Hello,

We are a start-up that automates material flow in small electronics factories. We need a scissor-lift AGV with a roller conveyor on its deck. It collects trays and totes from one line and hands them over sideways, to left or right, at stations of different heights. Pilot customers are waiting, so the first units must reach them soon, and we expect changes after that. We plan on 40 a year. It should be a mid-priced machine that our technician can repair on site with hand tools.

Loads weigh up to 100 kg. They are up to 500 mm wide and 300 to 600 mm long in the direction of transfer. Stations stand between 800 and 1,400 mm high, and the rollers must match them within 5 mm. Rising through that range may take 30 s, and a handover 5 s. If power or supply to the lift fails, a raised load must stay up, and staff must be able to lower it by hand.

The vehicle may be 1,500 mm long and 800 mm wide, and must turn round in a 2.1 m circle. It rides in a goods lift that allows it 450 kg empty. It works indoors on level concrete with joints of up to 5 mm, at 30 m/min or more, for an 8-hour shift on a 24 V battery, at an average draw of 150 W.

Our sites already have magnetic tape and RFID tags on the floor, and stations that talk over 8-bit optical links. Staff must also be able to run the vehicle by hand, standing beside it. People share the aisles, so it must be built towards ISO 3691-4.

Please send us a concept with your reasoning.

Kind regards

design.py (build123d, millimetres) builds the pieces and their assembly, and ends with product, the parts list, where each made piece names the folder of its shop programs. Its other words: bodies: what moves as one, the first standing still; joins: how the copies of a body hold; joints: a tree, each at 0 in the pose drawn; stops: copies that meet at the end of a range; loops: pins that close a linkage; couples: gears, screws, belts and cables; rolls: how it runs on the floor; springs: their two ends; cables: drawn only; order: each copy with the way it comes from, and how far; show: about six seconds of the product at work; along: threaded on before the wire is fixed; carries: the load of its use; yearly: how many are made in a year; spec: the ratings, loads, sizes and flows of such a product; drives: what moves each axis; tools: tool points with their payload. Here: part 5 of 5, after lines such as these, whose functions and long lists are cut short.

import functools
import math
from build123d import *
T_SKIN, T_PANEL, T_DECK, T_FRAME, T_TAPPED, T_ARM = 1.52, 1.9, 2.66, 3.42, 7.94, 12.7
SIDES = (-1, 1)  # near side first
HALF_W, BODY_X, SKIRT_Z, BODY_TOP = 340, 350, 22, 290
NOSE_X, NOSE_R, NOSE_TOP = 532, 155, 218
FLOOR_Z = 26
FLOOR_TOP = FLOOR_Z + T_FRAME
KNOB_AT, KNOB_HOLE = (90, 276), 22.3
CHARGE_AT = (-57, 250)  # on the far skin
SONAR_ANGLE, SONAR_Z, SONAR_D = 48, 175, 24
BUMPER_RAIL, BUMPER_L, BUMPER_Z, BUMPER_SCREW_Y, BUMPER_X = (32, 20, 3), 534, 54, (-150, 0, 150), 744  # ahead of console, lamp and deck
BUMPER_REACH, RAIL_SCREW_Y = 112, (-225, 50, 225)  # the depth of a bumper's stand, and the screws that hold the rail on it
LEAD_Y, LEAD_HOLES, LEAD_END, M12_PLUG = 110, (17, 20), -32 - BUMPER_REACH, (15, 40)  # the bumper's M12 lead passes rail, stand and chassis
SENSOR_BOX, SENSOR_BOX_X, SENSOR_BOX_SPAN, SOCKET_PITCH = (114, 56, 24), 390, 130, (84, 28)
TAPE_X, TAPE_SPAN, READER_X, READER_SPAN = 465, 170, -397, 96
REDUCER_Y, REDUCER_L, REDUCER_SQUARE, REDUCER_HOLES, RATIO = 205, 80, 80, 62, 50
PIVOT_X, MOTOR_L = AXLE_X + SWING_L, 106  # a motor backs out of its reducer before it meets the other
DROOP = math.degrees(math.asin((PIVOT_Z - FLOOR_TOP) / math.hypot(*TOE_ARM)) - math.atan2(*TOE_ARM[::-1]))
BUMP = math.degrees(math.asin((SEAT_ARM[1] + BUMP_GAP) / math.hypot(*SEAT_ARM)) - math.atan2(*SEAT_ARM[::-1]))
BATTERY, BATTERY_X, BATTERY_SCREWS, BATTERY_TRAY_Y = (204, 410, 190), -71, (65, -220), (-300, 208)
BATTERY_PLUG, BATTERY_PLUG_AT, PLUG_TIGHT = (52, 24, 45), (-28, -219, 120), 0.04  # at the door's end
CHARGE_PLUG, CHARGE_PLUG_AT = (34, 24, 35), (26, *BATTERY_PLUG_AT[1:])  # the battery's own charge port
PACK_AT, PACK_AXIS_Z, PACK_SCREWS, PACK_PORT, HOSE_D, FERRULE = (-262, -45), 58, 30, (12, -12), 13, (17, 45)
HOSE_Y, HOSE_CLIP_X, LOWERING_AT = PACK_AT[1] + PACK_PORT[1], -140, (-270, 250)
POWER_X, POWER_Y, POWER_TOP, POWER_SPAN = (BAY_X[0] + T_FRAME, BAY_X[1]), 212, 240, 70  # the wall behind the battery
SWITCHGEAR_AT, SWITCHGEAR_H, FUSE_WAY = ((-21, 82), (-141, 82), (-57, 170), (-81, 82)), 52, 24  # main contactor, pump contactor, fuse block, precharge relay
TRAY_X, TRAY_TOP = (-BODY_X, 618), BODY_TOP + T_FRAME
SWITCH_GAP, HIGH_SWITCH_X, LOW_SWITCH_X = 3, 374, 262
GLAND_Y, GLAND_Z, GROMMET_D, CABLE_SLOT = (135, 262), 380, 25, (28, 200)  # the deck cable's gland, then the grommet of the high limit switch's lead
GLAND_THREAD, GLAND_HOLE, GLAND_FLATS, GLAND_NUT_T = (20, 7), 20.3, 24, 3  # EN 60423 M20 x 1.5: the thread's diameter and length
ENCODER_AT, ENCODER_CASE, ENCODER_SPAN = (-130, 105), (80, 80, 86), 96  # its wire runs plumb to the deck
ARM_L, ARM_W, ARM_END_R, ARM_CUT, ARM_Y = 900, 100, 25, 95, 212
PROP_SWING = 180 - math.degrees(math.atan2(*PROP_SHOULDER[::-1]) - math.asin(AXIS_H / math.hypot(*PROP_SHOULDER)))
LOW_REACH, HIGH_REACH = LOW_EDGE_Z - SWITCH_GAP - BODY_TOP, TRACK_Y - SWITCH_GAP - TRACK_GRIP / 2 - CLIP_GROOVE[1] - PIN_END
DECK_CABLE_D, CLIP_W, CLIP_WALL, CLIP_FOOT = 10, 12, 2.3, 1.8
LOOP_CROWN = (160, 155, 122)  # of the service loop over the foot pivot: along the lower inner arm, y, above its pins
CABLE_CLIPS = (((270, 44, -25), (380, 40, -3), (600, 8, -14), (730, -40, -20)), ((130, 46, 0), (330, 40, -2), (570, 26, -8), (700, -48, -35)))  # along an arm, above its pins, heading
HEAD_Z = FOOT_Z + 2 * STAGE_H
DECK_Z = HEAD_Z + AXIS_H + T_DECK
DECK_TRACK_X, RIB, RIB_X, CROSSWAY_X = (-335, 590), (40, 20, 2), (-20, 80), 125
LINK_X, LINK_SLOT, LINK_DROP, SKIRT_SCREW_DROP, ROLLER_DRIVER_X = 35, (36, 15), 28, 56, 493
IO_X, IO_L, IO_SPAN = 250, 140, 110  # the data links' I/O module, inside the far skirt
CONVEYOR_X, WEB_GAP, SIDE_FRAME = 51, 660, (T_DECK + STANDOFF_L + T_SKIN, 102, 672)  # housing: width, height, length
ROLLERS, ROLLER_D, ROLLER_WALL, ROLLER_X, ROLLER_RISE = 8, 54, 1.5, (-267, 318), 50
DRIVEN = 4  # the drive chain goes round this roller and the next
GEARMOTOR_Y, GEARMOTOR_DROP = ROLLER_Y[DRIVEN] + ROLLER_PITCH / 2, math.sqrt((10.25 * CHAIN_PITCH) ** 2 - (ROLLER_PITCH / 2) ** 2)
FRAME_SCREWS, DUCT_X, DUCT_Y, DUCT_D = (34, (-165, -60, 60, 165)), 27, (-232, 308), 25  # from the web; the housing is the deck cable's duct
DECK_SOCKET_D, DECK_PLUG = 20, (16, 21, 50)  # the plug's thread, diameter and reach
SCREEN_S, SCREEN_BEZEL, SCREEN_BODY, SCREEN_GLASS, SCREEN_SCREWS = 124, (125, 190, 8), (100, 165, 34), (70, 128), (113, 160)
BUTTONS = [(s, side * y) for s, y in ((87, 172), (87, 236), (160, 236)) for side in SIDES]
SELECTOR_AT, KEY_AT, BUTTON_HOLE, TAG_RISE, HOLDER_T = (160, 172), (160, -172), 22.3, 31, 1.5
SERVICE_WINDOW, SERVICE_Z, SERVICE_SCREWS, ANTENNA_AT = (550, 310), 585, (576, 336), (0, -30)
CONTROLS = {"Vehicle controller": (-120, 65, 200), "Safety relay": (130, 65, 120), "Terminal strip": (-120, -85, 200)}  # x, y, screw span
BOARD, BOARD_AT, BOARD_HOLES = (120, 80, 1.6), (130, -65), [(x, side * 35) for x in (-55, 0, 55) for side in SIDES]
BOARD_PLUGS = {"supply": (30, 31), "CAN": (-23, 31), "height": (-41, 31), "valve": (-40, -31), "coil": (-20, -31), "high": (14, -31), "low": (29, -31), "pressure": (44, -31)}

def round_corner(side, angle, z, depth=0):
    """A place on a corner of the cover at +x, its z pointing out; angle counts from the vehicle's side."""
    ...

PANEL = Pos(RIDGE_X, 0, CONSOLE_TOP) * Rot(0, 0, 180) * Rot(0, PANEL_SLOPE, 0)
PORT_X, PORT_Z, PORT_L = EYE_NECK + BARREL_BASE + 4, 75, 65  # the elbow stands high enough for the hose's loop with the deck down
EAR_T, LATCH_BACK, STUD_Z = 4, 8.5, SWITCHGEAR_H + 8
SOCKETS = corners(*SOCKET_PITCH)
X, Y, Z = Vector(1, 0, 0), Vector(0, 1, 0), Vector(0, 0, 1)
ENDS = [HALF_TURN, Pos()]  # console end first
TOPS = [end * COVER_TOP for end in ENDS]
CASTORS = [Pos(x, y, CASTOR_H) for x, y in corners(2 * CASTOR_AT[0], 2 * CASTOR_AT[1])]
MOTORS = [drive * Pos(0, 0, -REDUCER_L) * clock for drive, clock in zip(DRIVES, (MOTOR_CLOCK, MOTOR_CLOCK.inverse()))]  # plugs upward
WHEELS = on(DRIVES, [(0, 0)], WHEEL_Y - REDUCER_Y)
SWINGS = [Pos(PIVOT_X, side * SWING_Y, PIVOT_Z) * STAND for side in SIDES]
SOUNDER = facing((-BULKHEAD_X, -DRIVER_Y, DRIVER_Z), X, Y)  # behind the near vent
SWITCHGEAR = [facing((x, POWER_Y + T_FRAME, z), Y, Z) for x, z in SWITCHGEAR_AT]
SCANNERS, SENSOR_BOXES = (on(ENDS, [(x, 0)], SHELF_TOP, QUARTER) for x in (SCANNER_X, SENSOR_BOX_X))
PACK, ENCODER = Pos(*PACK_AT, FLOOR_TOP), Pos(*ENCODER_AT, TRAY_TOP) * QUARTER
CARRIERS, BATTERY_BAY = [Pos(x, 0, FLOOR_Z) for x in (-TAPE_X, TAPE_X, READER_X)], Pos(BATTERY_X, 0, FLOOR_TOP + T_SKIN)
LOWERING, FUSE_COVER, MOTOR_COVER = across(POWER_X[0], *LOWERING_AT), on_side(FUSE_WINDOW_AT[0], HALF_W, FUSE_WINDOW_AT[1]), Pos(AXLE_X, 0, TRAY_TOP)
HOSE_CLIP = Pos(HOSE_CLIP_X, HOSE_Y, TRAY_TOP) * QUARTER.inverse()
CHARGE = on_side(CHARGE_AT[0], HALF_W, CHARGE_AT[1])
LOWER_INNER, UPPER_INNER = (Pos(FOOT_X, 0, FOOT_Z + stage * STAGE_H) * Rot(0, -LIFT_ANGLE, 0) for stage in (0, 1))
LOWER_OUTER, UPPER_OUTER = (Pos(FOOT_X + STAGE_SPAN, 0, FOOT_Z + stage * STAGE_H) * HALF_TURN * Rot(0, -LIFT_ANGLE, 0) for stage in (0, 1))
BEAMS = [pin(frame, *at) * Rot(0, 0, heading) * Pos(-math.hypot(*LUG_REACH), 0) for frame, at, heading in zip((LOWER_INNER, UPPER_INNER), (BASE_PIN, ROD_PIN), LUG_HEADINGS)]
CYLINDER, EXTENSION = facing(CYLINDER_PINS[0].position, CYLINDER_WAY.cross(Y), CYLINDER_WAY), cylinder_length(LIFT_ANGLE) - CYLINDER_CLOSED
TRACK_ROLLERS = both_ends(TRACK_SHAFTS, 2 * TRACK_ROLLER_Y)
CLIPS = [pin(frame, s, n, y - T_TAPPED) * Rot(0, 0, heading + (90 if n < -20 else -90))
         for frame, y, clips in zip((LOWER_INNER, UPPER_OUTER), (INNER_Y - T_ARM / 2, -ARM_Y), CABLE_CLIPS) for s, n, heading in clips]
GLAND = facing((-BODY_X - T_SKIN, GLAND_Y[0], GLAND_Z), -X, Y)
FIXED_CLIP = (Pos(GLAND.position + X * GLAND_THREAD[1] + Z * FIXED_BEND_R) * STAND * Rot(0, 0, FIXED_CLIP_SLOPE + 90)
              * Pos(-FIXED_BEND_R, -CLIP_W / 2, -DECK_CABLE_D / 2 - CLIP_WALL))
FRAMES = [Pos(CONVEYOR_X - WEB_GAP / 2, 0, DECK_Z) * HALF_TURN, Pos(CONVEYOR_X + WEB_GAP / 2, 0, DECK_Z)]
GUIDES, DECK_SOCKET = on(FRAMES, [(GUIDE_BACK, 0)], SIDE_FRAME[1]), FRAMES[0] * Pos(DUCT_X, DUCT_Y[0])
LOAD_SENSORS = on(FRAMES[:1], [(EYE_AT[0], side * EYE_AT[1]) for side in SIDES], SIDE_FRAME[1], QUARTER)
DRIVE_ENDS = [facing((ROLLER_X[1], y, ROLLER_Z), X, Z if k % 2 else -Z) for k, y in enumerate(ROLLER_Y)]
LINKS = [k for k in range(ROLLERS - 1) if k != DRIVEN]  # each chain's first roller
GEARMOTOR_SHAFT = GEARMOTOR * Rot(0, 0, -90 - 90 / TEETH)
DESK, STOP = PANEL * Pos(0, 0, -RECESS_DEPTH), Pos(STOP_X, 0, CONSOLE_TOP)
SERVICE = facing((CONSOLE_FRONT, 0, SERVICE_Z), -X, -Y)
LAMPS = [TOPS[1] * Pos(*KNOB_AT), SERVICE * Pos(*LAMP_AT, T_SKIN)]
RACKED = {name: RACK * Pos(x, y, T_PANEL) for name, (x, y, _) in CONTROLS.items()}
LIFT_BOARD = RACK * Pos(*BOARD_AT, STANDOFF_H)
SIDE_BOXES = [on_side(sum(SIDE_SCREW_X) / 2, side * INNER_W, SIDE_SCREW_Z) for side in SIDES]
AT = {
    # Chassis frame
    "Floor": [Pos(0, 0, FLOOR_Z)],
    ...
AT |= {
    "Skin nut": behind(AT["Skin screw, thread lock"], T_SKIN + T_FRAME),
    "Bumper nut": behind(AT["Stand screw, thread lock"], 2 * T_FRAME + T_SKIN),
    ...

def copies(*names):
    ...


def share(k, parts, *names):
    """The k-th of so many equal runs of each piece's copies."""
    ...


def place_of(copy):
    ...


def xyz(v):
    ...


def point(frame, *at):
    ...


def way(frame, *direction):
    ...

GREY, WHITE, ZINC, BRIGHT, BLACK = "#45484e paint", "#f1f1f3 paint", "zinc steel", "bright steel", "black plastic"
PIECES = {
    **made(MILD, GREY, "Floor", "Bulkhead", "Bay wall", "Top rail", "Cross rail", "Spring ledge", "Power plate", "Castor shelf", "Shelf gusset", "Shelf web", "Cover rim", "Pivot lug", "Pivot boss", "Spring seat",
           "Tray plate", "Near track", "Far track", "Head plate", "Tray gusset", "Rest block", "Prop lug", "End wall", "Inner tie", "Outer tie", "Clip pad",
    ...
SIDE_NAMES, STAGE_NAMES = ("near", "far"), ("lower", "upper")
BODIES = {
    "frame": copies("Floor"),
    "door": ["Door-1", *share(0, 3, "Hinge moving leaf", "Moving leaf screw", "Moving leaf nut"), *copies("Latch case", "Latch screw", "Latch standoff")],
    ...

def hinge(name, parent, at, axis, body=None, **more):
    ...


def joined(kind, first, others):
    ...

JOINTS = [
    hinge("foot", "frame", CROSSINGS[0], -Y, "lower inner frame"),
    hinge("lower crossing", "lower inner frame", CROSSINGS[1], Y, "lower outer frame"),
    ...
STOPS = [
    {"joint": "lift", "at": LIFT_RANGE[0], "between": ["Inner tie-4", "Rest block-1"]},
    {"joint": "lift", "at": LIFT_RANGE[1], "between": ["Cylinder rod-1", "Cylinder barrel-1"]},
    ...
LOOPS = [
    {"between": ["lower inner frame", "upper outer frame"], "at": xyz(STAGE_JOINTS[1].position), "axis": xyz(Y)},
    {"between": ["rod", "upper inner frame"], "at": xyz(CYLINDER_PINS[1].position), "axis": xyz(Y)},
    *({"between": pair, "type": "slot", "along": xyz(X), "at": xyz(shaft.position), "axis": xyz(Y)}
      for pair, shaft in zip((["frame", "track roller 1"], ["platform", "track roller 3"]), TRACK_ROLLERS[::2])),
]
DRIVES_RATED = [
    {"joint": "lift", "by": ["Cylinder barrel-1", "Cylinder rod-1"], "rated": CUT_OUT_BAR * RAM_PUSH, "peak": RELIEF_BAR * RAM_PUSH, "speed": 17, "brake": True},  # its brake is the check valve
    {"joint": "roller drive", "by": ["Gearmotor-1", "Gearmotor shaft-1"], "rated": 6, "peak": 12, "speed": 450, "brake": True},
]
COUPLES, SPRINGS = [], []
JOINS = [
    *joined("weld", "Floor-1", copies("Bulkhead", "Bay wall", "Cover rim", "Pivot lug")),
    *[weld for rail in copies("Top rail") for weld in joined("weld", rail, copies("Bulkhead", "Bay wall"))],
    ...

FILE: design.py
for k, side in enumerate(SIDE_NAMES):  # what there is one of on each side, at each end or in each stage
    one, n = functools.partial(share, k, 2), k + 1
    BODIES[f"{side} swing"] = one("Swing arm", "Pivot boss", "Swing bush", "Spring seat", "Bearing housing", "Wheel bearing outer ring", "Reducer case", "Reducer screw", "Wheel motor", "Motor screw")
    BODIES[f"{side} wheel"] = one("Wheel shaft", "Wheel bearing inner ring", "Stub key", "Wheel key", "Reducer output", "Wheel spacer", "Wheel hub", "Wheel tread", "Wheel washer", "Wheel screw, thread lock")
    BODIES[f"{side} rotor"] = one("Wheel motor rotor", "Reducer input", "Hub set screw, thread lock")
    BODIES[f"{side} prop"] = one("Service prop")
    JOINTS += [hinge(f"{side} swing", "frame", SWINGS[k], Y, range=[-DROOP, BUMP]), hinge(f"{side} prop", "frame", AT["Service prop"][k], Y, range=[0, PROP_SWING], holds_by="hand"),
               hinge(f"{side} wheel", f"{side} swing", WHEELS[k], Y), hinge(f"{side} rotor", f"{side} swing", MOTORS[k], Y)]
    STOPS += [{"joint": f"{side} swing", "at": -DROOP, "between": [f"Swing arm-{n}", "Floor-1"]}, {"joint": f"{side} swing", "at": BUMP, "between": [f"Spring seat-{n}", f"Spring cap-{n}"]}]
    STOPS += [{"joint": f"{side} prop", "at": at, "between": [f"Service prop-{n}", "Tray plate-1"]} for at in (0, PROP_SWING)]
    COUPLES.append({"follows": f"{side} rotor", "drive": f"{side} wheel", "ratio": RATIO, "between": one("Reducer input", "Reducer output"), "unit": True})
    DRIVES_RATED.append({"joint": f"{side} wheel", "by": one("Wheel motor", "Wheel motor rotor"), "rated": 27, "peak": 60, "speed": 360, "brake": True})
    SPRINGS.append({"copy": f"Suspension spring-{n}", "from": ["frame", point(AT["Spring cap"][k])], "to": [f"{side} swing", point(AT["Spring seat"][k])]})
    JOINS += [*joined("weld", f"Castor shelf-{n}", one("Shelf gusset", "Shelf web")), *joined("weld", f"Bulkhead-{n}", one("Shelf gusset", "Shelf web")),
              *joined("press", f"Pivot boss-{n}", one("Swing bush")), *joined("press", f"Wheel shaft-{n}", one("Wheel bearing inner ring")),
              *joined("weld", f"Side frame-{n}", one("Frame cap", "Guide bracket")), *joined("press", f"Side frame-{n}", one("Standoff nut")),
              *joined("weld", f"Cylinder beam-{n}", one("Cylinder lug")), *joined("glue", f"Bumper edge-{n}", one("Bumper cap")),
              *joined("press", f"Bumper stand-{n}", one("Rail nut")),
              *joined("weld", f"Cover top-{n}", one("Hatch tab"))]
    for arm_copy in one("Inner arm"):
        JOINS += joined("weld", arm_copy, one("Cylinder beam", "Inner tie"))
    for j, arm_copy in enumerate(one("Near outer arm", "Far outer arm")):
        JOINS += joined("press", arm_copy, one("Arm bush")[j::2])
for k in range(4):
    BODIES[f"castor {k + 1}"], BODIES[f"castor wheel {k + 1}"] = share(k, 4, "Castor fork"), share(k, 4, "Castor wheel")
    BODIES[f"track roller {k + 1}"] = share(k, 4, "Track roller", "Roller bush")
    JOINTS += [hinge(f"castor {k + 1}", "frame", CASTORS[k], Z), hinge(f"castor wheel {k + 1}", f"castor {k + 1}", AT["Castor wheel"][k], Y),
               hinge(f"track roller {k + 1}", ("lower outer frame", "upper inner frame")[k // 2], TRACK_ROLLERS[k], Y)]
for k in range(ROLLERS):
    BODIES[f"roller {k + 1}"] = share(k, ROLLERS, "Roller tube", "Roller cup", "Sprocket hub")
    JOINTS.append(hinge(f"roller {k + 1}", "platform", DRIVE_ENDS[k], X))
    nearer = k + 1 if k < DRIVEN else k - 1  # the neighbour toward the gearmotor
    drive, sprocket, belt = (("roller drive", "Motor sprocket-1", "Drive chain-1") if k in (DRIVEN, DRIVEN + 1) else
                             (f"roller {nearer + 1}", f"Sprocket hub-{nearer + 1}", f"Link chain-{LINKS.index(min(k, nearer)) + 1}"))
    COUPLES.append({"follows": f"roller {k + 1}", "drive": drive, "between": [f"Sprocket hub-{k + 1}", sprocket], "belt": belt})


# Order of assembly
def put(what, direction=Z, travel=0):
    return [{"put": [what] if isinstance(what, str) else what, "from": xyz(direction), "travel": travel or 150}]


def each(what, direction=Z, travel=0):
    return [step for copy in what for step in put(copy, direction, travel)]


def led(what, *path):
    return [{"put": [what] if isinstance(what, str) else what, "path": [xyz(move) for move in path]}]


def fit(what, travel=40):
    """Each copy along its own z axis; from behind, if travel is negative."""
    ways = {}
    for copy in what:
        ways.setdefault(tuple(way(place_of(copy), 0, 0, math.copysign(1, travel))), []).append(copy)
    return [step for direction, alike in ways.items() for step in put(alike, direction, abs(travel))]


def laid(what, how):
    return [{"put": [copy], "in_place": how} for copy in what]


def group(name, *steps):
    return [{"group": name, "steps": [step for run in steps for step in run]}]


def first(what):
    return [{"put": [what] if isinstance(what, str) else what}]


def drive_unit(k):
    one, out, name = functools.partial(share, k, 2), Y * SIDES[k], SIDE_NAMES[k]
    rings = [share(2 * k + j, 4, "Wheel bearing inner ring", "Wheel bearing outer ring") for j in (0, 1)]
    return [
        *group(f"{name} shaft", first(one("Wheel shaft")), put(rings[0], -out, 70), put(rings[1], out, 70), put(one("Stub key"), X, 20)),
        *group(f"{name} drive", first(one("Swing arm")), put(one("Pivot boss"), out, 60), put(one("Spring seat"), Z, 30), fit(one("Swing bush")), put(one("Bearing housing"), -out, 90),
               put(f"@{name} shaft", -out, 140), put(one("Reducer case", "Reducer output", "Reducer input"), -out, 60), fit(one("Reducer screw"), 35),
               put(one("Wheel motor", "Wheel motor rotor"), -out, 50), fit(one("Motor screw"), 70), fit(one("Hub set screw, thread lock"), 30)),
        *led(f"@{name} drive", Z * 70, out * 360), *led(one("Swing pin"), out * -130, X * -30, Z * 260), *fit(one("Swing circlip"), 15),
        *led(one("Swing pin screw, thread lock"), Z * 100, X * -20, Z * 140),
        *group(f"{name} spring", first(one("Suspension spring")), put(one("Spring cap"), Z, 90)),
        *led(f"@{name} spring", Z * 8, out * 150), *fit(one("Spring screw, nylon patch"), 60),  # with the arm hanging, the spring goes in at its free length
        *put(one("Wheel spacer"), out, 70), *put(one("Wheel key"), X, 20),
        *put(one("Wheel hub", "Wheel tread"), out, 80),
        *fit(one("Wheel washer")), *fit(one("Wheel screw, thread lock")),
    ]


def hinges_on(k):
    return [*fit(share(k, 3, "Hinge fixed leaf", "Hinge moving leaf", "Hinge pin"), 20), *fit(share(k, 3, "Fixed leaf screw", "Moving leaf screw"), 20)]


def end_cover(k):
    one, out = functools.partial(share, k, 2), X * SIDES[k]
    head, body = (("Isolator knob-1", "Isolator contacts-1"), ("Warning lamp-1", "Lamp block-1"))[k]
    return [
        *[step for tab, nut in zip(one("Hatch tab"), one("Hatch nut")) for step in group(tab.lower(), first(tab), fit([nut], 10))],
        *group(f"hatch {k + 1}", first(one("Hatch")), fit(share(k + 1, 3, "Moving leaf nut"), 10)),
        *group(f"cover top {k + 1}", first(one("Cover top")), fit(share(k + 1, 3, "Fixed leaf nut"), 10), each([f"@{tab.lower()}" for tab in one("Hatch tab")], way(TOPS[k], 0, 0, -1), 20)),
        *group(f"cover {k + 1}", first(one("Cover wall")), put(f"@cover top {k + 1}", Z, 120), put(f"@hatch {k + 1}", way(TOPS[k], 0, 0, 1), 20), hinges_on(k + 1), fit(one("Hatch screw")),
               fit([head]), fit([body], -30), fit(one("Sonar")), fit(one("Sonar nut"), -35)),
        *put(f"@cover {k + 1}", out, 220), *fit(one("Cover screw, thread lock")),
        *group(f"stand {k + 1}", first(one("Bumper stand")), fit(one("Rail nut"), 10)), *put(f"@stand {k + 1}", out, 60), *fit(one("Stand screw, thread lock"), 150),
        *fit(one("Bumper rail")), *fit(one("Bumper screw, thread lock")),
        *group(f"edge {k + 1}", first(one("Bumper edge")), *[put(cap, way(place_of(cap), 1, 0), 20) for cap in one("Bumper cap")], fit(one("Bumper plug"), 20)), *put(f"@edge {k + 1}", out, 100 + BUMPER_REACH),
    ]


def inner_frame(k):
    """The beam gets its lugs, which are then reamed. In the jig, beam and ties stand on one arm, and the other is laid on them."""
    one, name = functools.partial(share, k, 2), STAGE_NAMES[k]
    near, far = one("Inner arm")
    return [*group(f"{name} beam", first(one("Cylinder beam")), put(one("Cylinder lug"), way(BEAMS[k], 1, 0), 30)),
            *group(f"{name} inner", first(near), put(one("Inner tie"), Y, 30), put(f"@{name} beam", Y, 30), put(far, Y, 30), fit([] if k else one("Clip pad"), 20))]


def outer_frame(k):
    one = functools.partial(share, k, 2)
    return group(f"{STAGE_NAMES[k]} outer", first(one("Far outer arm")), fit(one("Clip pad") if k else [], 20), put(one("Outer tie"), -Y, 30), put(one("Near outer arm"), -Y, 30),
                 fit(one("Tie screw, thread lock")), fit(one("Arm bush")))


def side_frame(k):
    one = functools.partial(share, k, 2)
    return group(f"housing {k + 1}", first(one("Side frame")), fit([*one("Standoff nut"), *([] if k else copies("Load sensor nut"))], 10),
                 *[put(cap, Y * SIDES[j] * SIDES[k], 20) for j, cap in enumerate(one("Frame cap"))], put(one("Guide bracket"), Z, 20))


ORDER = [
    *first("Floor-1"), *fit(copies("Skin nut", "Bumper nut"), 10), *put(copies("Bulkhead", "Bay wall", "Cover rim", "Battery tray"), Z, 60), *put("Power plate-1", Z, 270),
    *put(copies("Spring ledge"), X, 20), *put(copies("Pivot lug"), Z, 280), *put(copies("Shelf web"), Z, 120), *put(copies("Castor shelf"), Z, 200),
    *put(copies("Shelf gusset"), Z, 180), *put(copies("Top rail"), Z, 30), *put(copies("Cross rail"), Z, 30), *led(copies("Notch strip")[:4], Z * 12, X * 45, Z * 60), *put("Notch strip-5", Z, 70), *fit(copies("Battery nut"), 10),
    *[step for k in range(4) for step in put(share(k, 4, "Castor plate", "Castor fork", "Castor wheel"), -Z, 140)], *fit(copies("Castor screw, thread lock"), 120),
    *[step for k, sensor in enumerate(copies("Tape sensor", "Tag reader"))
      for step in group(f"floor sensor {k + 1}", first(f"Sensor carrier-{k + 1}"), fit([sensor]), fit(share(k, 3, "Floor sensor screw"))) + put(f"@floor sensor {k + 1}", -Z, 40)],
    *fit(copies("Carrier screw")), *led("Power pack-1", Z * 35, Y * -560), *fit(copies("Power pack screw, thread lock")), *fit(copies("Lowering knob")), *fit(copies("Lowering knob nut"), -20),
    *drive_unit(0), *drive_unit(1),
    *[step for k in (0, 1) for step in led(f"Wheel driver-{k + 1}", X * -10, Y * SIDES[k] * 220)], *led("Sounder-1", X * 10, Y * -220),
    *fit(copies("Contactor", "Fuse holder", "Precharge relay"), 140), *fit(copies("Scanner", "Sensor box")), *fit(copies("Chassis device screw"), 100),
    *fit(copies("Sensor plug", "Scanner plug")), *fit(copies("Trunk plug"), -30),
    *put("Battery-1", -Y, 560), *fit(copies("Battery screw, thread lock"), 20), *fit(copies("Battery plug", "Charge plug"), 20),
    *end_cover(0), *end_cover(1), *fit(copies("Dowel")),
    *group("tray", first("Tray plate-1"), fit(copies("End wall nut", "Hose clip nut"), 10), put("Head plate-1", Z, 30), put(copies("Near track", "Far track", "Tray gusset"), Z, 130),
           put(copies("Rest block"), X, 30), fit(copies("Clip block"), 20), put("Prop lug-1", Y, 30), put("Prop lug-2", -Y, 30), put(copies("Stitch weld"), Z, 130)),
    *put("@tray", Z, 40), *fit(copies("Tray screw, thread lock")), *fit(copies("Prop washer")), *put("Service prop-1", Y, 30), *put("Service prop-2", -Y, 30), *fit(copies("Prop screw, thread lock")),
    *group("door", first("Door-1"), fit(share(0, 3, "Moving leaf nut"), 10), fit(copies("Latch standoff"), -15), fit(copies("Latch case", "Latch bolt"), -20), fit(copies("Latch screw"))),
    *group("front skin", first("Front skin-1"), fit(share(0, 3, "Fixed leaf nut"), 10), put("Skin hook-1", Y, 20)),
    *group("wheel skin", first("Wheel skin-1"), put(copies("Skin hook")[1:3], Y, 20)),
    *group("far skin", first("Far skin-1"), fit(copies("Fuse cover nut"), 10), put(copies("Skin hook")[3:], -Y, 20), fit(copies("Charge socket")), fit(copies("Charge socket terminals"), -30)),
    *led("@front skin", Z * -10, Y * -60), *put("@door", -Y, 40), *hinges_on(0), *led("@wheel skin", Z * -10, Y * -60), *led("@far skin", Z * -10, Y * 60), *fit(copies("Skin screw, thread lock")),
    *fit(copies("Fuse cover", "Motor cover")), *fit(copies("Fuse cover screw", "Motor cover screw")),
    *fit(copies("High limit switch")), *fit(copies("Low limit switch"), -40), *fit(copies("Window strip"), 20), *fit(copies("Hose clip"), 80), *fit(copies("Hose clip screw, thread lock"), 80),
    *fit(copies("Fixed cable clip"), 20), *fit(copies("Fixed clip screw, thread lock"), 20),
    *inner_frame(0), *inner_frame(1), *outer_frame(0), *outer_frame(1),
    *[step for k in range(4) for step in group(f"track roller {k + 1}", first(f"Track roller-{k + 1}"), fit([f"Roller bush-{k + 1}"]))],
    *[step for k in (0, 1) for step in group(f"foot lug {k + 1}", first(f"Foot lug-{k + 1}"), fit([f"Foot bush-{2 - k}"]))],
    *group("scissor", first("@lower inner"), put("@lower outer", -Z, 400), put(copies("Crossing shaft")[:2], Y, 440), put(copies("Cylinder barrel", "Cylinder rod"), way(CYLINDER, 1, 0), 80),
           put("Cylinder pin-1", Y, 80), put("@upper inner", Z, 200), put("Cylinder pin-2", Y, 80), put("Joint shaft-1", Y, 470), put("@upper outer", Z, 400), put("Crossing shaft-3", Y, 440),
           put("Joint shaft-2", Y, 470), fit(copies("Joint washer")), fit(copies("Joint locknut")), put("@foot lug 1", -Y, 30), put("@foot lug 2", Y, 30),
           fit([*copies("Crossing circlip")[:6], *copies("Cylinder circlip")], 15), fit(copies("Cylinder pin screw, thread lock"), 20),
           put(copies("Track shaft"), Y, 500), *[led(copy, way(place_of(copy), 0, 0, 50), X * out) for copy, out in zip(copies("Cross pin"), (-80, 520, 80, -80, -520, 80))],
           fit(copies("Foot spacer", "Head spacer"), 90),
           *[put(f"@track roller {k + 1}", way(place, 0, 0, 1), 30) for k, place in enumerate(TRACK_ROLLERS)], fit(copies("Track circlip"), 15),
           fit(copies("Cable clip"), 20), fit(copies("Cable clip screw, thread lock"), 20)),
    *led("@scissor", X * 105, Z * 200), *fit(copies("Foot lug screw, thread lock")), *put("End wall-1", X, 60), *fit(copies("End wall screw, thread lock")),
    *fit(copies("Height encoder"), 680), *fit(copies("Encoder screw"), 680),
    *group("platform", first("Platform-1"), fit(copies("Frame nut", "Anchor nut"), 10), put(copies("Deck track", "Deck rib", "Head lug", "Motor plate"), -Z, 90), led(copies("Gearmotor", "Gearmotor shaft"), X * -36, Z * -90),
           fit(copies("Gearmotor screw, thread lock"), 20), put("Gearmotor key-1", way(GEARMOTOR_SHAFT, 1, 0), 15), fit(copies("Motor sprocket")), fit(copies("Sprocket set screw, thread lock"), 15),
           [step for copy in copies("Data link", "Roller driver", "IO module") for step in led(copy, way(place_of(copy), 0, 0, -3), Z * -80)], fit(copies("Skirt screw, nylon patch"))),
    *led("@platform", X * -77, Z * 150), *put("Head shaft-1", Y, 580), *fit(copies("Crossing circlip")[6:], 15), *led(copies("Head shaft screw, thread lock"), Z * -35, X * -80),
    *led("Wire anchor-1", Z * -120, X * -260),
    *side_frame(0), *side_frame(1),
    *group("conveyor", first("@housing 1"), *[put(share(k, ROLLERS, "Roller tube", "Roller cup", "Sprocket hub", "Roller axle"), Z, 100) for k in range(ROLLERS)], put("@housing 2", X, 30), fit(copies("Axle screw, thread lock"), 70),
           laid(copies("Link chain"), "wound"), fit(copies("Frame grommet"), 15), fit(copies("Deck socket"), -20), fit(copies("Deck socket nut"), -20)),  # each chain is laid open round its sprockets and closed with a link
    *put("@conveyor", Z, 40), *led("Deck plug-1", Z * -75, X * -80), *fit(copies("Frame screw, thread lock"), 115), *laid(copies("Drive chain"), "wound"), *fit(copies("Cover standoff"), 20), *fit(copies("Frame cover"), 20),
    *fit(copies("Frame cover bolt, thread lock"), 20), *fit(copies("Load sensor")), *fit(copies("Load sensor screw")),
    *[step for name in ("Narrow", "Wide") for step in group(f"{name} guide", first(f"{name} guide top-1"), put(f"{name} guide face-1", -Z, 60)) + put(f"@{name} guide", Z, 70)],
    *fit(copies("Guide bolt, thread lock"), 20),
    *group("console back", first("Console back-1"), fit(copies("Lid clinch nut"), 15), fit(copies("Plate standoff"), -20), fit(copies("Clamp bar"), 20)),
    *group("console front", first("Console front-1"), fit(copies("Panel clinch nut"), 15)),
    *group("console", first("@console back"), put("@console front", -X, 60), put("Console side-1", -Y, 20), put("Console side-2", Y, 20), fit(copies("Console grommet"), -15), fit(copies("Slot strip"), 12),
           led("Cable gland-1", X * -100, Z * 120, X * -280), fit(copies("Gland locknut"), -15)),
    *put("@console", -X, 220), *[step for k, side in enumerate(SIDES) for step in led(share(k, 2, "Console screw, thread lock"), X * 130, Y * side * 60)],
    *[step for k, copy in enumerate(copies("Converter", "Radio")) for step in led(copy, Y * -SIDES[k] * 75, Z * 70, X * -300)], *fit(copies("Side screw, thread lock")),
    *fit(copies("Stop plate")), *fit(copies("Emergency stop collar", "Emergency stop head")), *fit(copies("Stop contacts"), -20),
    *group("rack", first("Back plate-1"), fit(copies("Back plate nut"), 10), fit(copies("Board standoff"), -20), fit(copies(*CONTROLS, "Lift board"), 30), fit(copies("Console device screw", "Board screw"), 110)),
    *put("@rack", -X, 340), *fit(copies("Back plate screw, thread lock"), 20),
    *group("control panel", first("Console lid-1"), fit(copies("Control pan"), -30), fit(copies("Touch screen", "Screen glass"), 60), fit(copies("Screen screw"), 45),
           fit(copies("Tag holder", "Tag"), 30), fit(copies("Button bezel", "Button cap", "Selector", "Key switch", "Switch key")), fit(copies("Button contacts", "Selector contacts", "Key switch contacts"), -20)),
    *put("@control panel", way(PANEL, 0, 0, 1), 90), *fit(copies("Lid screw")),
    *group("service panel", first("Service panel-1"), fit(["Antenna-1", "Warning lamp-2"]), fit(["Antenna nut-1", "Lamp block-2"], -20)),
    *put("@service panel", -X, 60), *fit(copies("Panel screw")),
    *fit(copies("Hazard label"), 10), *fit(copies("Sample box"), 100),
]


def station(at, body="frame", frame=Pos(), heading=None):
    return body, (frame * Pos(*at)).position, heading and Vector(way(frame, *heading)).normalized()


def along(body, frame, *points):
    return [station(at, body, frame) for at in points]


def cable(d, *stations, finish="black rubber", bend=4):
    """A station is a point of the chassis or console, or a body and a point. The cable passes through one that has a heading, and rounds the others off at so many diameters."""
    stations = [s if isinstance(s[0], str) else station(s) for s in stations]
    legs = [b[1] - a[1] for a, b in zip(stations, stations[1:])]
    legs = [legs[0], *legs, legs[-1]]
    wants = [0, *(0 if s[2] else bend * d * math.tan(math.radians(a.get_angle(b)) / 2) for s, a, b in zip(stations, legs, legs[1:])), 0]
    through = []
    for k, (body, at, heading) in enumerate(stations):
        before, after, want = legs[k].normalized(), legs[k + 1].normalized(), wants[k + 1]
        if want < 1:
            through.append((body, at, heading or (before + after).normalized()))
        else:
            setback = want * min(1, (legs[k].length - 1) / (wants[k] + want), (legs[k + 1].length - 1) / (want + wants[k + 2]))
            through += [(body, at - before * setback, before), (body, at + after * setback, after)]
    return {"d": d, "finish": finish, "through": [[body, xyz(at), xyz(heading)] for body, at, heading in through]}


def plug(frame, x, y, z, reach=25, body="frame"):
    """Two stations: on a terminal, and straight out from it along the frame's z."""
    return along(body, frame, (x, y, z), (x, y, z + reach))


def board_plug(name, reach=40):
    return plug(LIFT_BOARD, *BOARD_PLUGS[name], BOARD[2], reach)


def socket(end, k, reach=22):
    return plug(SENSOR_BOXES[end], *SOCKETS[k], SENSOR_BOX[2] + M12_PLUG[1], reach)


def trunk(end):
    return plug(SENSOR_BOXES[end], 0, 0, SENSOR_BOX[2] + DECK_PLUG[2], 35)[::-1]


def scanner_plug(end):
    return plug(AT["Scanner plug"][end], 0, 0, M12_PLUG[1], 36)[::-1]


SLOT_X, SIGNAL_Z, POWER_Z, STUD_Y = -BODY_X - CABLE_SLOT[0] / 2, BODY_TOP - 17, BODY_TOP - 29, POWER_Y + T_FRAME + STUD_Z  # two layers in the notches


def down(y):
    """Down through the console's slot, and on through the bulkhead's notch."""
    return [(SLOT_X, y, 335), (SLOT_X, y, SIGNAL_Z)]


def down_front(y):
    """Down through the front of the console's slot, to what lies under the end cover."""
    return [(SLOT_X - 8, y, 335), (SLOT_X - 8, y, 255)]


def from_relay(row, k):
    """From the k-th terminal, counted upward, of one of the safety relay's two rows, and down in front of the lift board."""
    x, y, reach = 40 * row, 15 * k - 45, 25 + 8 * k
    return [*plug(RELAY, x, y, 78, reach), station((x, -150, 78 + reach), frame=RELAY)]


def stud(device, x, k, side):
    """Where a lug leaves a stud, upward or downward."""
    return station((x + 4 * side, k * FUSE_WAY, STUD_Z), frame=device)


def fused(k, y, z):
    """Up from a way of the fuse block, over the power plate and across the battery."""
    x = SWITCHGEAR_AT[2][0] + k * FUSE_WAY
    return [stud(FUSE, 18, k, 1), (x, STUD_Y, z), (x, y, z)]


CONTROLLER, RELAY, STRIP = RACKED.values()
MAIN_CONTACTOR, PUMP_CONTACTOR, FUSE, PRECHARGE = SWITCHGEAR
ISOLATOR = TOPS[0] * Pos(*KNOB_AT)
CLIPPED = [station((0, 0, DECK_CABLE_D / 2 + CLIP_WALL), ("lower inner frame", "upper outer frame")[k // 4], clip, (0, -1 if n < -20 else 1, 0))
           for k, (clip, (_, n, _)) in enumerate(zip(CLIPS, sum(CABLE_CLIPS, ())))]
deck = functools.partial(along, "platform", Pos(0, 0, HEAD_Z))
duct = functools.partial(along, "platform", FRAMES[0] * Pos(DUCT_X, 0))
BUMPER_RUN = [(425, 100, 190), (492, 135, 135), (492, 138, 90), (395, 138, 90), (395, LEAD_Y, BUMPER_Z), (NOSE_X + BUMPER_REACH + LEAD_END - M12_PLUG[1], LEAD_Y, BUMPER_Z)]
SAFE = "yellow rubber"

# Supply rails. A power cable is drawn as one sleeve round both its cores, and the ties along its way are left out
#   Battery, 25.6 V, with its own 100 A fuse: 2 x 16 mm2 from its plug through the isolator to the fuse block, whose minus bar takes all minus cores.
#   Battery's charge port, with its own 20 A fuse: charge socket, 15 A, 2 x 4 mm2. It charges with the isolator open, and the charger then feeds nothing else.
#   First plus bar, live behind the isolator:
#     20 A: converter in the console, 2 x 2.5 mm2.
#     5 A: precharge relay, across the main contactor. It fills the drivers' capacitors through 10 ohm, 2.6 A at most, for half a second before that contactor closes.
#     5 A: brake release, 1 A, in series through the stop button, the key switch and a contact of the safety relay to the wheel drivers' release inputs.
#   Second plus bar, behind the main contactor:
#     60 A: pump contactor, in series with the main one, and power pack, 45 A, 2 x 10 mm2.
#     25 A each: two wheel drivers, 10 A and 30 A for two seconds, 2 x 4 mm2; each feeds its motor and brake, reads its encoder and loops it through to the safety relay.
#     10 A: by way of terminal strip and deck cable, 2 x 1.5 mm2, the roller driver, which feeds the gearmotor and its brake and reads its Hall encoder.
#   Converter, 24 V, 12.5 A: terminal strip, with a fuse for each branch.
#     4 A, controller: CAN to the drivers and the lift board, with the wheel drivers' logic supply, so that they count on through any stop; screen, radio, buttons,
#       sounder, lamps; a sensor box at each end on an 8-pole trunk, 0.5 A a socket, for sonars, tape sensor and tag reader.
#     4 A, safety relay: stop button, reset button, selector, key switch, the charge socket's pilot, and each scanner and each bumper on an unbroken lead of its own.
#       It switches both STO channels of all three drivers, the precharge relay, the main contactor and the lift board's outputs, and reads the mirror contacts.
#       Behind it the lift board: proportional lowering valve 0.8 A, pump contactor's coil 0.4 A. It reads that contactor's mirror contact, the limit switches and
#       the pressure transducer (with the height, that is the load, weighed 50 mm off the rest: over 110 kg the lift goes no higher), and feeds the height encoder on the CAN bus.
#     2 A, deck cable: the roller driver's logic with the load sensors, and the I/O module, which gives each data link 8 inputs and 8 outputs.
#       The deck plug has two poles each for motor power, logic supply, CAN and STO.
# What the safety relay does:
#   Stop button or bumper: STO, brakes on, and both contactors open. STO or the main contactor alone stops travel and conveyor. It takes the reset button,
#     which works whatever the scanners see, but only if the mirror contacts had opened.
#   Scanners: it picks their fields by the wheels' speed and direction, so that only the leading end counts, and both in a turn; the short docking field holds
#     under 0.15 m/s alone. The warning field slows the vehicle. The protective field, at full speed 550 past the bumper, stops it on a ramp of 1 m/s2, with STO and brakes
#     after 0.6 s or as soon as the ramp is left; the contactor stays in, and the vehicle goes on by itself 2 s after the field is clear.
#   Selector at "automatic": the key does nothing. At "manual", lift and rollers run while their buttons are held, with the operator at the desk; the key, held
#     against its spring, mutes the scanners for 30 s at most while a travel button is held, and over 0.15 m/s it trips. The bumpers are never muted:
#     after a reset, a pressed one allows only travel away from it.
#   Selector at "push": STO, and from standstill the held key lifts the brakes. Letting go, the stop button, a bumper or 0.3 m/s drops them again.
#   Charge pilot open: STO and no brake release, for as long as a charger's plug is in.
CABLES = [
    # The isolator's two leads have a service loop, so that the cover can be drawn right off
    cable(15, *plug(AT["Battery plug"][0], 0, 0, BATTERY_PLUG[2], 65), (-99, 64, POWER_Z), (-362, 64, POWER_Z), (-410, 128, 240), (-480, 140, 200), (-482, 70, 221), (-445, -40, 224), (-432, -150, 232),
          *along("frame", ISOLATOR, (0, -60, -20), (0, -21, -20))),
    cable(15, *fused(-3, 84, POWER_Z), (-356, 84, POWER_Z), (-381, 150, 228), (-445, 175, 170), (-458, 90, 200), (-422, 20, 222), (-418, -100, 219),
          *along("frame", ISOLATOR, (0, -60, -37), (0, -21, -37)), finish="red rubber"),
    *(cable(9, stud(FUSE, -18, k, -1), stud(contactor, 0, side / 2, 1), finish="red rubber") for k, contactor, side in ((1, MAIN_CONTACTOR, -1), (2, MAIN_CONTACTOR, 1), (-3, PUMP_CONTACTOR, 1))),
    cable(13, stud(PUMP_CONTACTOR, 0, -0.5, 1), (-153, STUD_Y, POWER_Z), (-153, 103, POWER_Z), (-265, 103, POWER_Z), (-265, 40, 200), (-215, -40, 190), (-222, -120, 175), (-248, -170, 138),
          station((14, -170, PACK_AXIS_Z + 50), frame=PACK)),
    cable(9, *fused(2, 70, POWER_Z), (130, 70, POWER_Z), (310, -70, 224), (310, -148, 224)),
    cable(9, *fused(3, 90, POWER_Z), (180, 90, POWER_Z), (310, 90, 224), (310, 148, 224)),
    cable(9, station((CHARGE_AT[0] - BATTERY_X - CHARGE_PLUG_AT[0], 0, -T_SKIN - 44), frame=CHARGE), *plug(AT["Charge plug"][0], 0, 0, CHARGE_PLUG[2], 64)[::-1]),
    cable(4, *plug(FUSE, 18, 0, STUD_Z + 8, 22), *plug(PRECHARGE, 0, -FUSE_WAY / 2, STUD_Z + 8, 22)[::-1], finish="red rubber"),
    cable(4, *plug(PRECHARGE, 0, FUSE_WAY / 2, STUD_Z + 8, 22), *plug(MAIN_CONTACTOR, 0, -FUSE_WAY / 2, STUD_Z + 8, 22)[::-1], finish="red rubber"),
    *(cable(d, *along(f"{name} swing", motor, (x, 0, z), (x + 25, 0, z)), (270, SIDES[k] * y, h + 8), (310, SIDES[k] * 110, h), (310, SIDES[k] * 148, h), finish=finish)
      for k, (name, motor) in enumerate(zip(SIDE_NAMES, MOTORS)) for d, x, z, y, h, finish in ((7, 48, -46, 85, 160, "orange rubber"), (5, 42, 11 - MOTOR_L, 45, 178, "green rubber"))),
    # The pressure hose, EN 857 1SC DN6, rolls in one plane, so that the swing of the barrel does not twist it; with 525 free from clip to ferrule, no bend is under R75
    cable(HOSE_D, *plug(PACK, *PACK_PORT, 2 * PACK_AXIS_Z + FERRULE[1], TRAY_TOP + HOSE_D / 2 + CLIP_WALL - FLOOR_TOP - 2 * PACK_AXIS_Z - FERRULE[1]),
          *(station((0, y, HOSE_D / 2 + CLIP_WALL), frame=HOSE_CLIP, heading=(0, 1, 0)) for y in (-CLIP_W / 2, CLIP_W / 2)),
          station((379, HOSE_Y, 6), "lower inner frame", LOWER_INNER, (0.15, 0, 1)), station((PORT_X + FERRULE[1], HOSE_Y, PORT_Z), "barrel", CYLINDER, (-1, 0, 0)), bend=7),
    cable(5, *plug(LOWERING, 0, 0, -14, -72), *plug(PACK, -22, 20, 2 * PACK_AXIS_Z + 48, 45)[::-1], bend=8),  # Bowden cable
    # From the console into the chassis
    cable(7, *plug(SIDE_BOXES[0], 70, 20, -36, -40), (-460, -150, 365), (-440, 62, 365), *down(62), *fused(-2, 62, SIGNAL_Z)[::-1]),
    cable(7, *plug(STRIP, 22, 0, 34, 40), (-450, 50, 420), *down(50), *fused(-1, 50, SIGNAL_Z)[::-1]),
    cable(5, *plug(STOP, -8, 9, -T_SKIN - 44, -30), (-550, 4, 735), (-560, 40, 430), (-440, 40, 380), *down(40), *fused(1, 40, SIGNAL_Z)[::-1]),  # brake release
    cable(5, *board_plug("coil", 50), (-430, 32, 405), *down(32), (32, 32, SIGNAL_Z), (32, 240, SIGNAL_Z), (32, 240, 126), (-128, 240, 126), station((27, 13, 24.6), frame=PUMP_CONTACTOR)),
    cable(5, *board_plug("valve", 36), (-412, -41, 400), *down(-41), *plug(PACK, -36, 4, 2 * PACK_AXIS_Z + 48, 80)[::-1]),
    cable(4, *board_plug("pressure", 36), (-412, -76, 395), *down(-76), *plug(PACK, -30, -20, 2 * PACK_AXIS_Z + 44, 84)[::-1]),
    cable(5, *board_plug("height", 62), (-442, 73, 415), *down(73), (-262, 73, SIGNAL_Z), (-232, 78, 303), *along("frame", ENCODER, (-25, 55, 10), (-25, ENCODER_CASE[1] / 2, 10))),
    cable(4, *plug(CONTROLLER, 76, -45, 66, 45), (-490, -94, 410), *down(-94), (-312, -94, SIGNAL_Z), (-312, -115, 218), station((60, 25, 14), frame=SOUNDER)),
    cable(6, *plug(CONTROLLER, 10, -45, 66, 95), (-545, 90, 440), (-515, 3, 365), *down_front(3), *trunk(0)),
    cable(6, *plug(CONTROLLER, 40, -45, 66, 60), (-508, -23, 410), *down(-23), (365, -23, SIGNAL_Z), *trunk(1)),
    cable(5, *plug(CONTROLLER, 20, -45, 66, 70), (-520, -4, 405), *down(-4), (90, -4, SIGNAL_Z), (190, 62, SIGNAL_Z), (310, 70, 210), (310, 148, 210)),  # CAN and logic supply
    cable(5, (310, 148, 196), (310, -148, 196)),
    # From the safety relay into the chassis: scanners, bumpers, STO with brake release and then the encoder of each wheel driver, main contactor, precharge relay, charge pilot
    cable(6, *from_relay(-1, 6), (-530, 14, 360), *down_front(14), *scanner_plug(0), finish=SAFE),
    cable(6, *from_relay(1, 3), (-490, -14, 420), *down(-14), (352, -14, SIGNAL_Z), *scanner_plug(1), finish=SAFE),
    cable(4, *from_relay(1, 4), (-505, -58, 360), *down_front(-58), (-390, -80, 205), *along("frame", ENDS[0], *BUMPER_RUN), finish=SAFE),
    cable(4, *from_relay(1, 2), (-480, -32, 420), *down(-32), (120, -32, SIGNAL_Z), (200, -30, 263), (270, 30, 263), (350, 58, 263), (390, 80, 205), *BUMPER_RUN, finish=SAFE),
    *(cable(5, *from_relay(1, k), (-465, y, h), *down(y), (90, y, SIGNAL_Z), (230, y, z), (303, y, z), (303, -148, z), finish=SAFE) for k, y, h, z in ((0, -88, 426, 212), (1, -82, 412, 203))),
    *(cable(5, *from_relay(-1, k), (-500, y, h), *down(y), (65, y, SIGNAL_Z), (150, y, z), (303, y + 90, z), (303, 148, z), finish=SAFE) for k, y, h, z in ((3, 17, 436, 203), (4, 11, 418, 195))),
    cable(5, *from_relay(-1, 2), (-485, 24, 430), *down(24), (41, 24, SIGNAL_Z), (41, 240, SIGNAL_Z), (41, 240, 82), station((0, 23, 24.6), frame=MAIN_CONTACTOR)),
    cable(4, *from_relay(-1, 0), (-470, 94, 440), *down(94), (-178, 94, SIGNAL_Z), (-178, 240, SIGNAL_Z), (-178, 240, 38), (-81, 240, 38), station((-25, 0, 24.6), frame=PRECHARGE)),
    cable(4, *from_relay(-1, 1), (-478, 87, 440), *down(87), (-117, 87, SIGNAL_Z), (-117, 312, SIGNAL_Z), *along("frame", CHARGE, (40, 0, -28), (21, 0, -28)), finish=SAFE),
    # On the tray
    cable(4, *plug(AT["High limit switch"][0], 0, 0, 45 - HIGH_REACH, 15), (HIGH_SWITCH_X - 40, 336, 320), (250, 298, 312), (-170, 298, 312), (-250, 298, GLAND_Z), (-310, GLAND_Y[1], GLAND_Z),
          (-395, GLAND_Y[1], GLAND_Z), (-402, -100, 425), (-425, -140, 440), *board_plug("high", 48)[::-1]),
    cable(4, *plug(AT["Low limit switch"][0], 0, 0, 45 - LOW_REACH, 20), (235, 120, 275), (120, 5, 283), (60, 5, SIGNAL_Z), *down(5)[::-1], (-420, -10, 392), (-435, -150, 420), *board_plug("low", 56)[::-1]),
    cable(1, station((0, 0, ENCODER_CASE[2] + 12), frame=ENCODER), station((0, 0, 16), "platform", AT["Wire anchor"][0]), finish=BRIGHT),  # the draw wire

    # The deck cable, high-flex PUR for moving bends of 5 diameters: from its plug on the terminal strip through the gland to the fixed clip, in a free-standing
    # service loop to the first clip on the arm, up the scissor, round the outside of the stage joint, and in a hanging bow to the deck plug
    cable(DECK_CABLE_D, *plug(STRIP, -15, 0, 34, 45), (-459, GLAND_Y[0], GLAND_Z), station((0, 0, -GLAND_THREAD[1]), frame=GLAND, heading=(0, 0, -1)),
          *(station((0, y, DECK_CABLE_D / 2 + CLIP_WALL), frame=FIXED_CLIP, heading=(0, -1, 0)) for y in (CLIP_W / 2, -CLIP_W / 2)),
          station(LOOP_CROWN, "lower inner frame", LOWER_INNER, (1, 0.25, -0.15)), *CLIPPED[:4],
          station((ARM_L - 20, 168, -66), "lower inner frame", LOWER_INNER, (1, 0.1, 0.1)), station((-20, -220, 72), "upper outer frame", UPPER_OUTER, (1, -0.2, 0.1)), *CLIPPED[4:],
          station((800, -230, -92), "upper outer frame", UPPER_OUTER, (1, 0, 0)), station((0, 0, -DECK_PLUG[2]), "platform", DECK_SOCKET, (0, 0, 1))),
    # From the deck socket through the conveyor's housing and along the platform's skirt
    cable(DECK_CABLE_D, *duct((0, DUCT_Y[0], 14), (0, DUCT_Y[0], 70), (0, DUCT_Y[1] - 3, 70)), *deck((-306, -305, -14), (40, -298, -18), (330, -305, -12), (400, -322, -10), (438, -322, -10))),
    cable(7, *deck((438, -320, 6), (CROSSWAY_X + 4, -316, 4), (CROSSWAY_X + 4, -230, 3), (148, -20, -6), (148, GEARMOTOR_Y - 26, -6))),
    cable(5, *deck((438, -312, 16), (CROSSWAY_X - 1, -312, 12), (CROSSWAY_X - 1, -288, 10), (CROSSWAY_X - 1, 314, 10), (IO_X - IO_L / 2, 314, 10))),  # CAN and logic supply, on to the I/O module
    cable(6, *deck((LINK_X + 26, -324, 3), (CROSSWAY_X - 6, -324, 3), (CROSSWAY_X - 6, 324, 3), (IO_X - IO_L / 2, 324, 3))),  # data links
    cable(6, *deck((LINK_X + 26, 324, -14), (IO_X - IO_L / 2, 324, -14))),
    *(cable(3, *deck((438, -310 - 5 * k, -24), (400, -310 - 5 * k, -24), (40, -304, -29 - 4 * k), (-306 - 3 * side, -314, -24 - 4 * k)),
            *duct((3 * side, DUCT_Y[1] + 6, 84), (3 * side, 0, 84), (3 * side, 0, 124), (-5, side * 160, 124)),
            station((-14 * side, 0, 22), "platform", sensor)) for k, (side, sensor) in enumerate(zip(SIDES, LOAD_SENSORS))),
    # In the console
    cable(7, *plug(SIDE_BOXES[0], 60, 80, -36, -60), *plug(STRIP, 82, 0, 34, 50)[::-1]),
    cable(5, *plug(STRIP, -60, 0, 34, 57), *plug(CONTROLLER, -60, -45, 66)[::-1]),
    cable(5, *plug(STRIP, 52, 0, 34, 115), *plug(RELAY, -10, -12, 96, 50)[::-1]),
    cable(5, *plug(RELAY, 20, -12, 96, 35), *board_plug("supply", 130)[::-1]),
    cable(5, *plug(CONTROLLER, 55, -45, 66), *board_plug("CAN", 85)[::-1]),
    cable(5, *plug(CONTROLLER, 72, 45, 66, 45), *plug(RELAY, -20, 32, 96, 24)[::-1]),
    cable(5, *plug(CONTROLLER, -75, -45, 66, 60), *plug(SIDE_BOXES[1], -20, 60, -36, -40)[::-1]),
    cable(3, *plug(SIDE_BOXES[1], 70, 60, -36, -25), (-620, 100, 510), *plug(SERVICE, *ANTENNA_AT, T_SKIN - 12, -25)[::-1]),
    cable(6, *plug(CONTROLLER, 58, 45, 66, 45), *plug(DESK, SCREEN_S, -30, -SCREEN_BODY[2], -35)[::-1]),
    cable(5, *plug(STOP, 8, 0, -T_SKIN - 44, -45), (-482, -135, 745), *plug(RELAY, 5, 45, 96, 40)[::-1], finish=SAFE),
    *(cable(3, *plug(DESK, s + 8, y, -T_SKIN - 44, -20), *plug(CONTROLLER, 0.22 * y + 0.2 * (s - 160), 45, 66, 45)[::-1], finish="blue rubber") for s, y in BUTTONS[:-1]),
    *(cable(4, *plug(DESK, s + 8, y, -T_SKIN - 44, -35), *plug(RELAY, x, 15, 96, 75)[::-1], finish=SAFE) for (s, y), x in ((BUTTONS[-1], 22), (SELECTOR_AT, 8), (KEY_AT, -10))),  # reset, mode, key
    cable(3, *plug(LAMPS[1], 8, 0, -T_SKIN - 44, -30), (-580, 205, 640), *plug(CONTROLLER, -74, 45, 66, 45)[::-1]),
    cable(4, *plug(STOP, -8, -9, -T_SKIN - 44, -18), (-470, 150, 760), *plug(DESK, KEY_AT[0] - 8, KEY_AT[1], -T_SKIN - 44, -25)[::-1]),  # brake release, on to the key
    # Under each end cover, from its sensor box; the leads of sonars and lamp, like the bumper's, are long enough to be unplugged outside
    *(cable(4, *socket(end, 0), *along("frame", ENDS[end], (410, -85, 185), (420, -105, 135), (492, -108, 135), (492, -108, 80), (TAPE_X, -62, 80), (TAPE_X, -62, FLOOR_Z + 22))) for end in (0, 1)),
    *(cable(4, *socket(end, k), *along("frame", ENDS[end], (370, side * 95, 195), (345, side * 160, 130), (410, side * 195, 130), (440, side * 205, 172)),
            *plug(ENDS[end] * round_corner(side, SONAR_ANGLE, SONAR_Z), 0, 0, -28, -35)[::-1]) for end in (0, 1) for k, side in ((1, -1), (3, 1))),
    cable(4, *socket(0, 2), *along("frame", ENDS[0], (432, 68, 190), (434, 100, 126), (492, 115, 126), (492, 115, 90), (-READER_X, 20, 90)), station((0, -20, 22), frame=CARRIERS[2])),
    cable(4, *socket(1, 2, 50), (390, 110, 235), (425, 150, 215), *along("frame", LAMPS[0], (8, -70, -32), (8, -17, -32))),
]

product = {
    "name": "Scissor-lift roller conveyor AGV",
    "yearly": 40,
    "pieces": PIECES,
    "bodies": BODIES,
    "joins": JOINS,
    "joints": JOINTS,
    "stops": STOPS,
    "loops": LOOPS,
    "couples": COUPLES,
    "springs": SPRINGS,
    "drives": DRIVES_RATED,
    "rolls": {"along": xyz(X), "wheels": [*([f"{side} wheel", f"Wheel tread-{k + 1}"] for k, side in enumerate(SIDE_NAMES)), *([f"castor wheel {k + 1}", f"Castor wheel-{k + 1}"] for k in range(4))]},
    "tools": [{"on": "Platform-1", "at": [CONVEYOR_X, 0, DECK_Z], "payload_kg": 100}],
    "carries": [{"on": copies("Roller tube"), "newtons": 1000}],
    "cables": CABLES,
    "order": ORDER,
    "show": [
        {"move": {"roll": -400, "lift": -80}, "seconds": 1.5},
        {"move": {"lift": 250}, "seconds": 2},
        {"move": {"roller drive": -600, "load": math.radians(600) * ROLLER_D / 2}, "seconds": 1.2},
        {"move": {"roller drive": 0, "load": 0}, "seconds": 1},
        {"move": {"roll": 0, "lift": 0}, "seconds": 1.5},
    ],
    "spec": {"size": [1489, 680, 1119], "grams": 386000, "volts": 24, "watts": 150, "run_hours": 8},
}
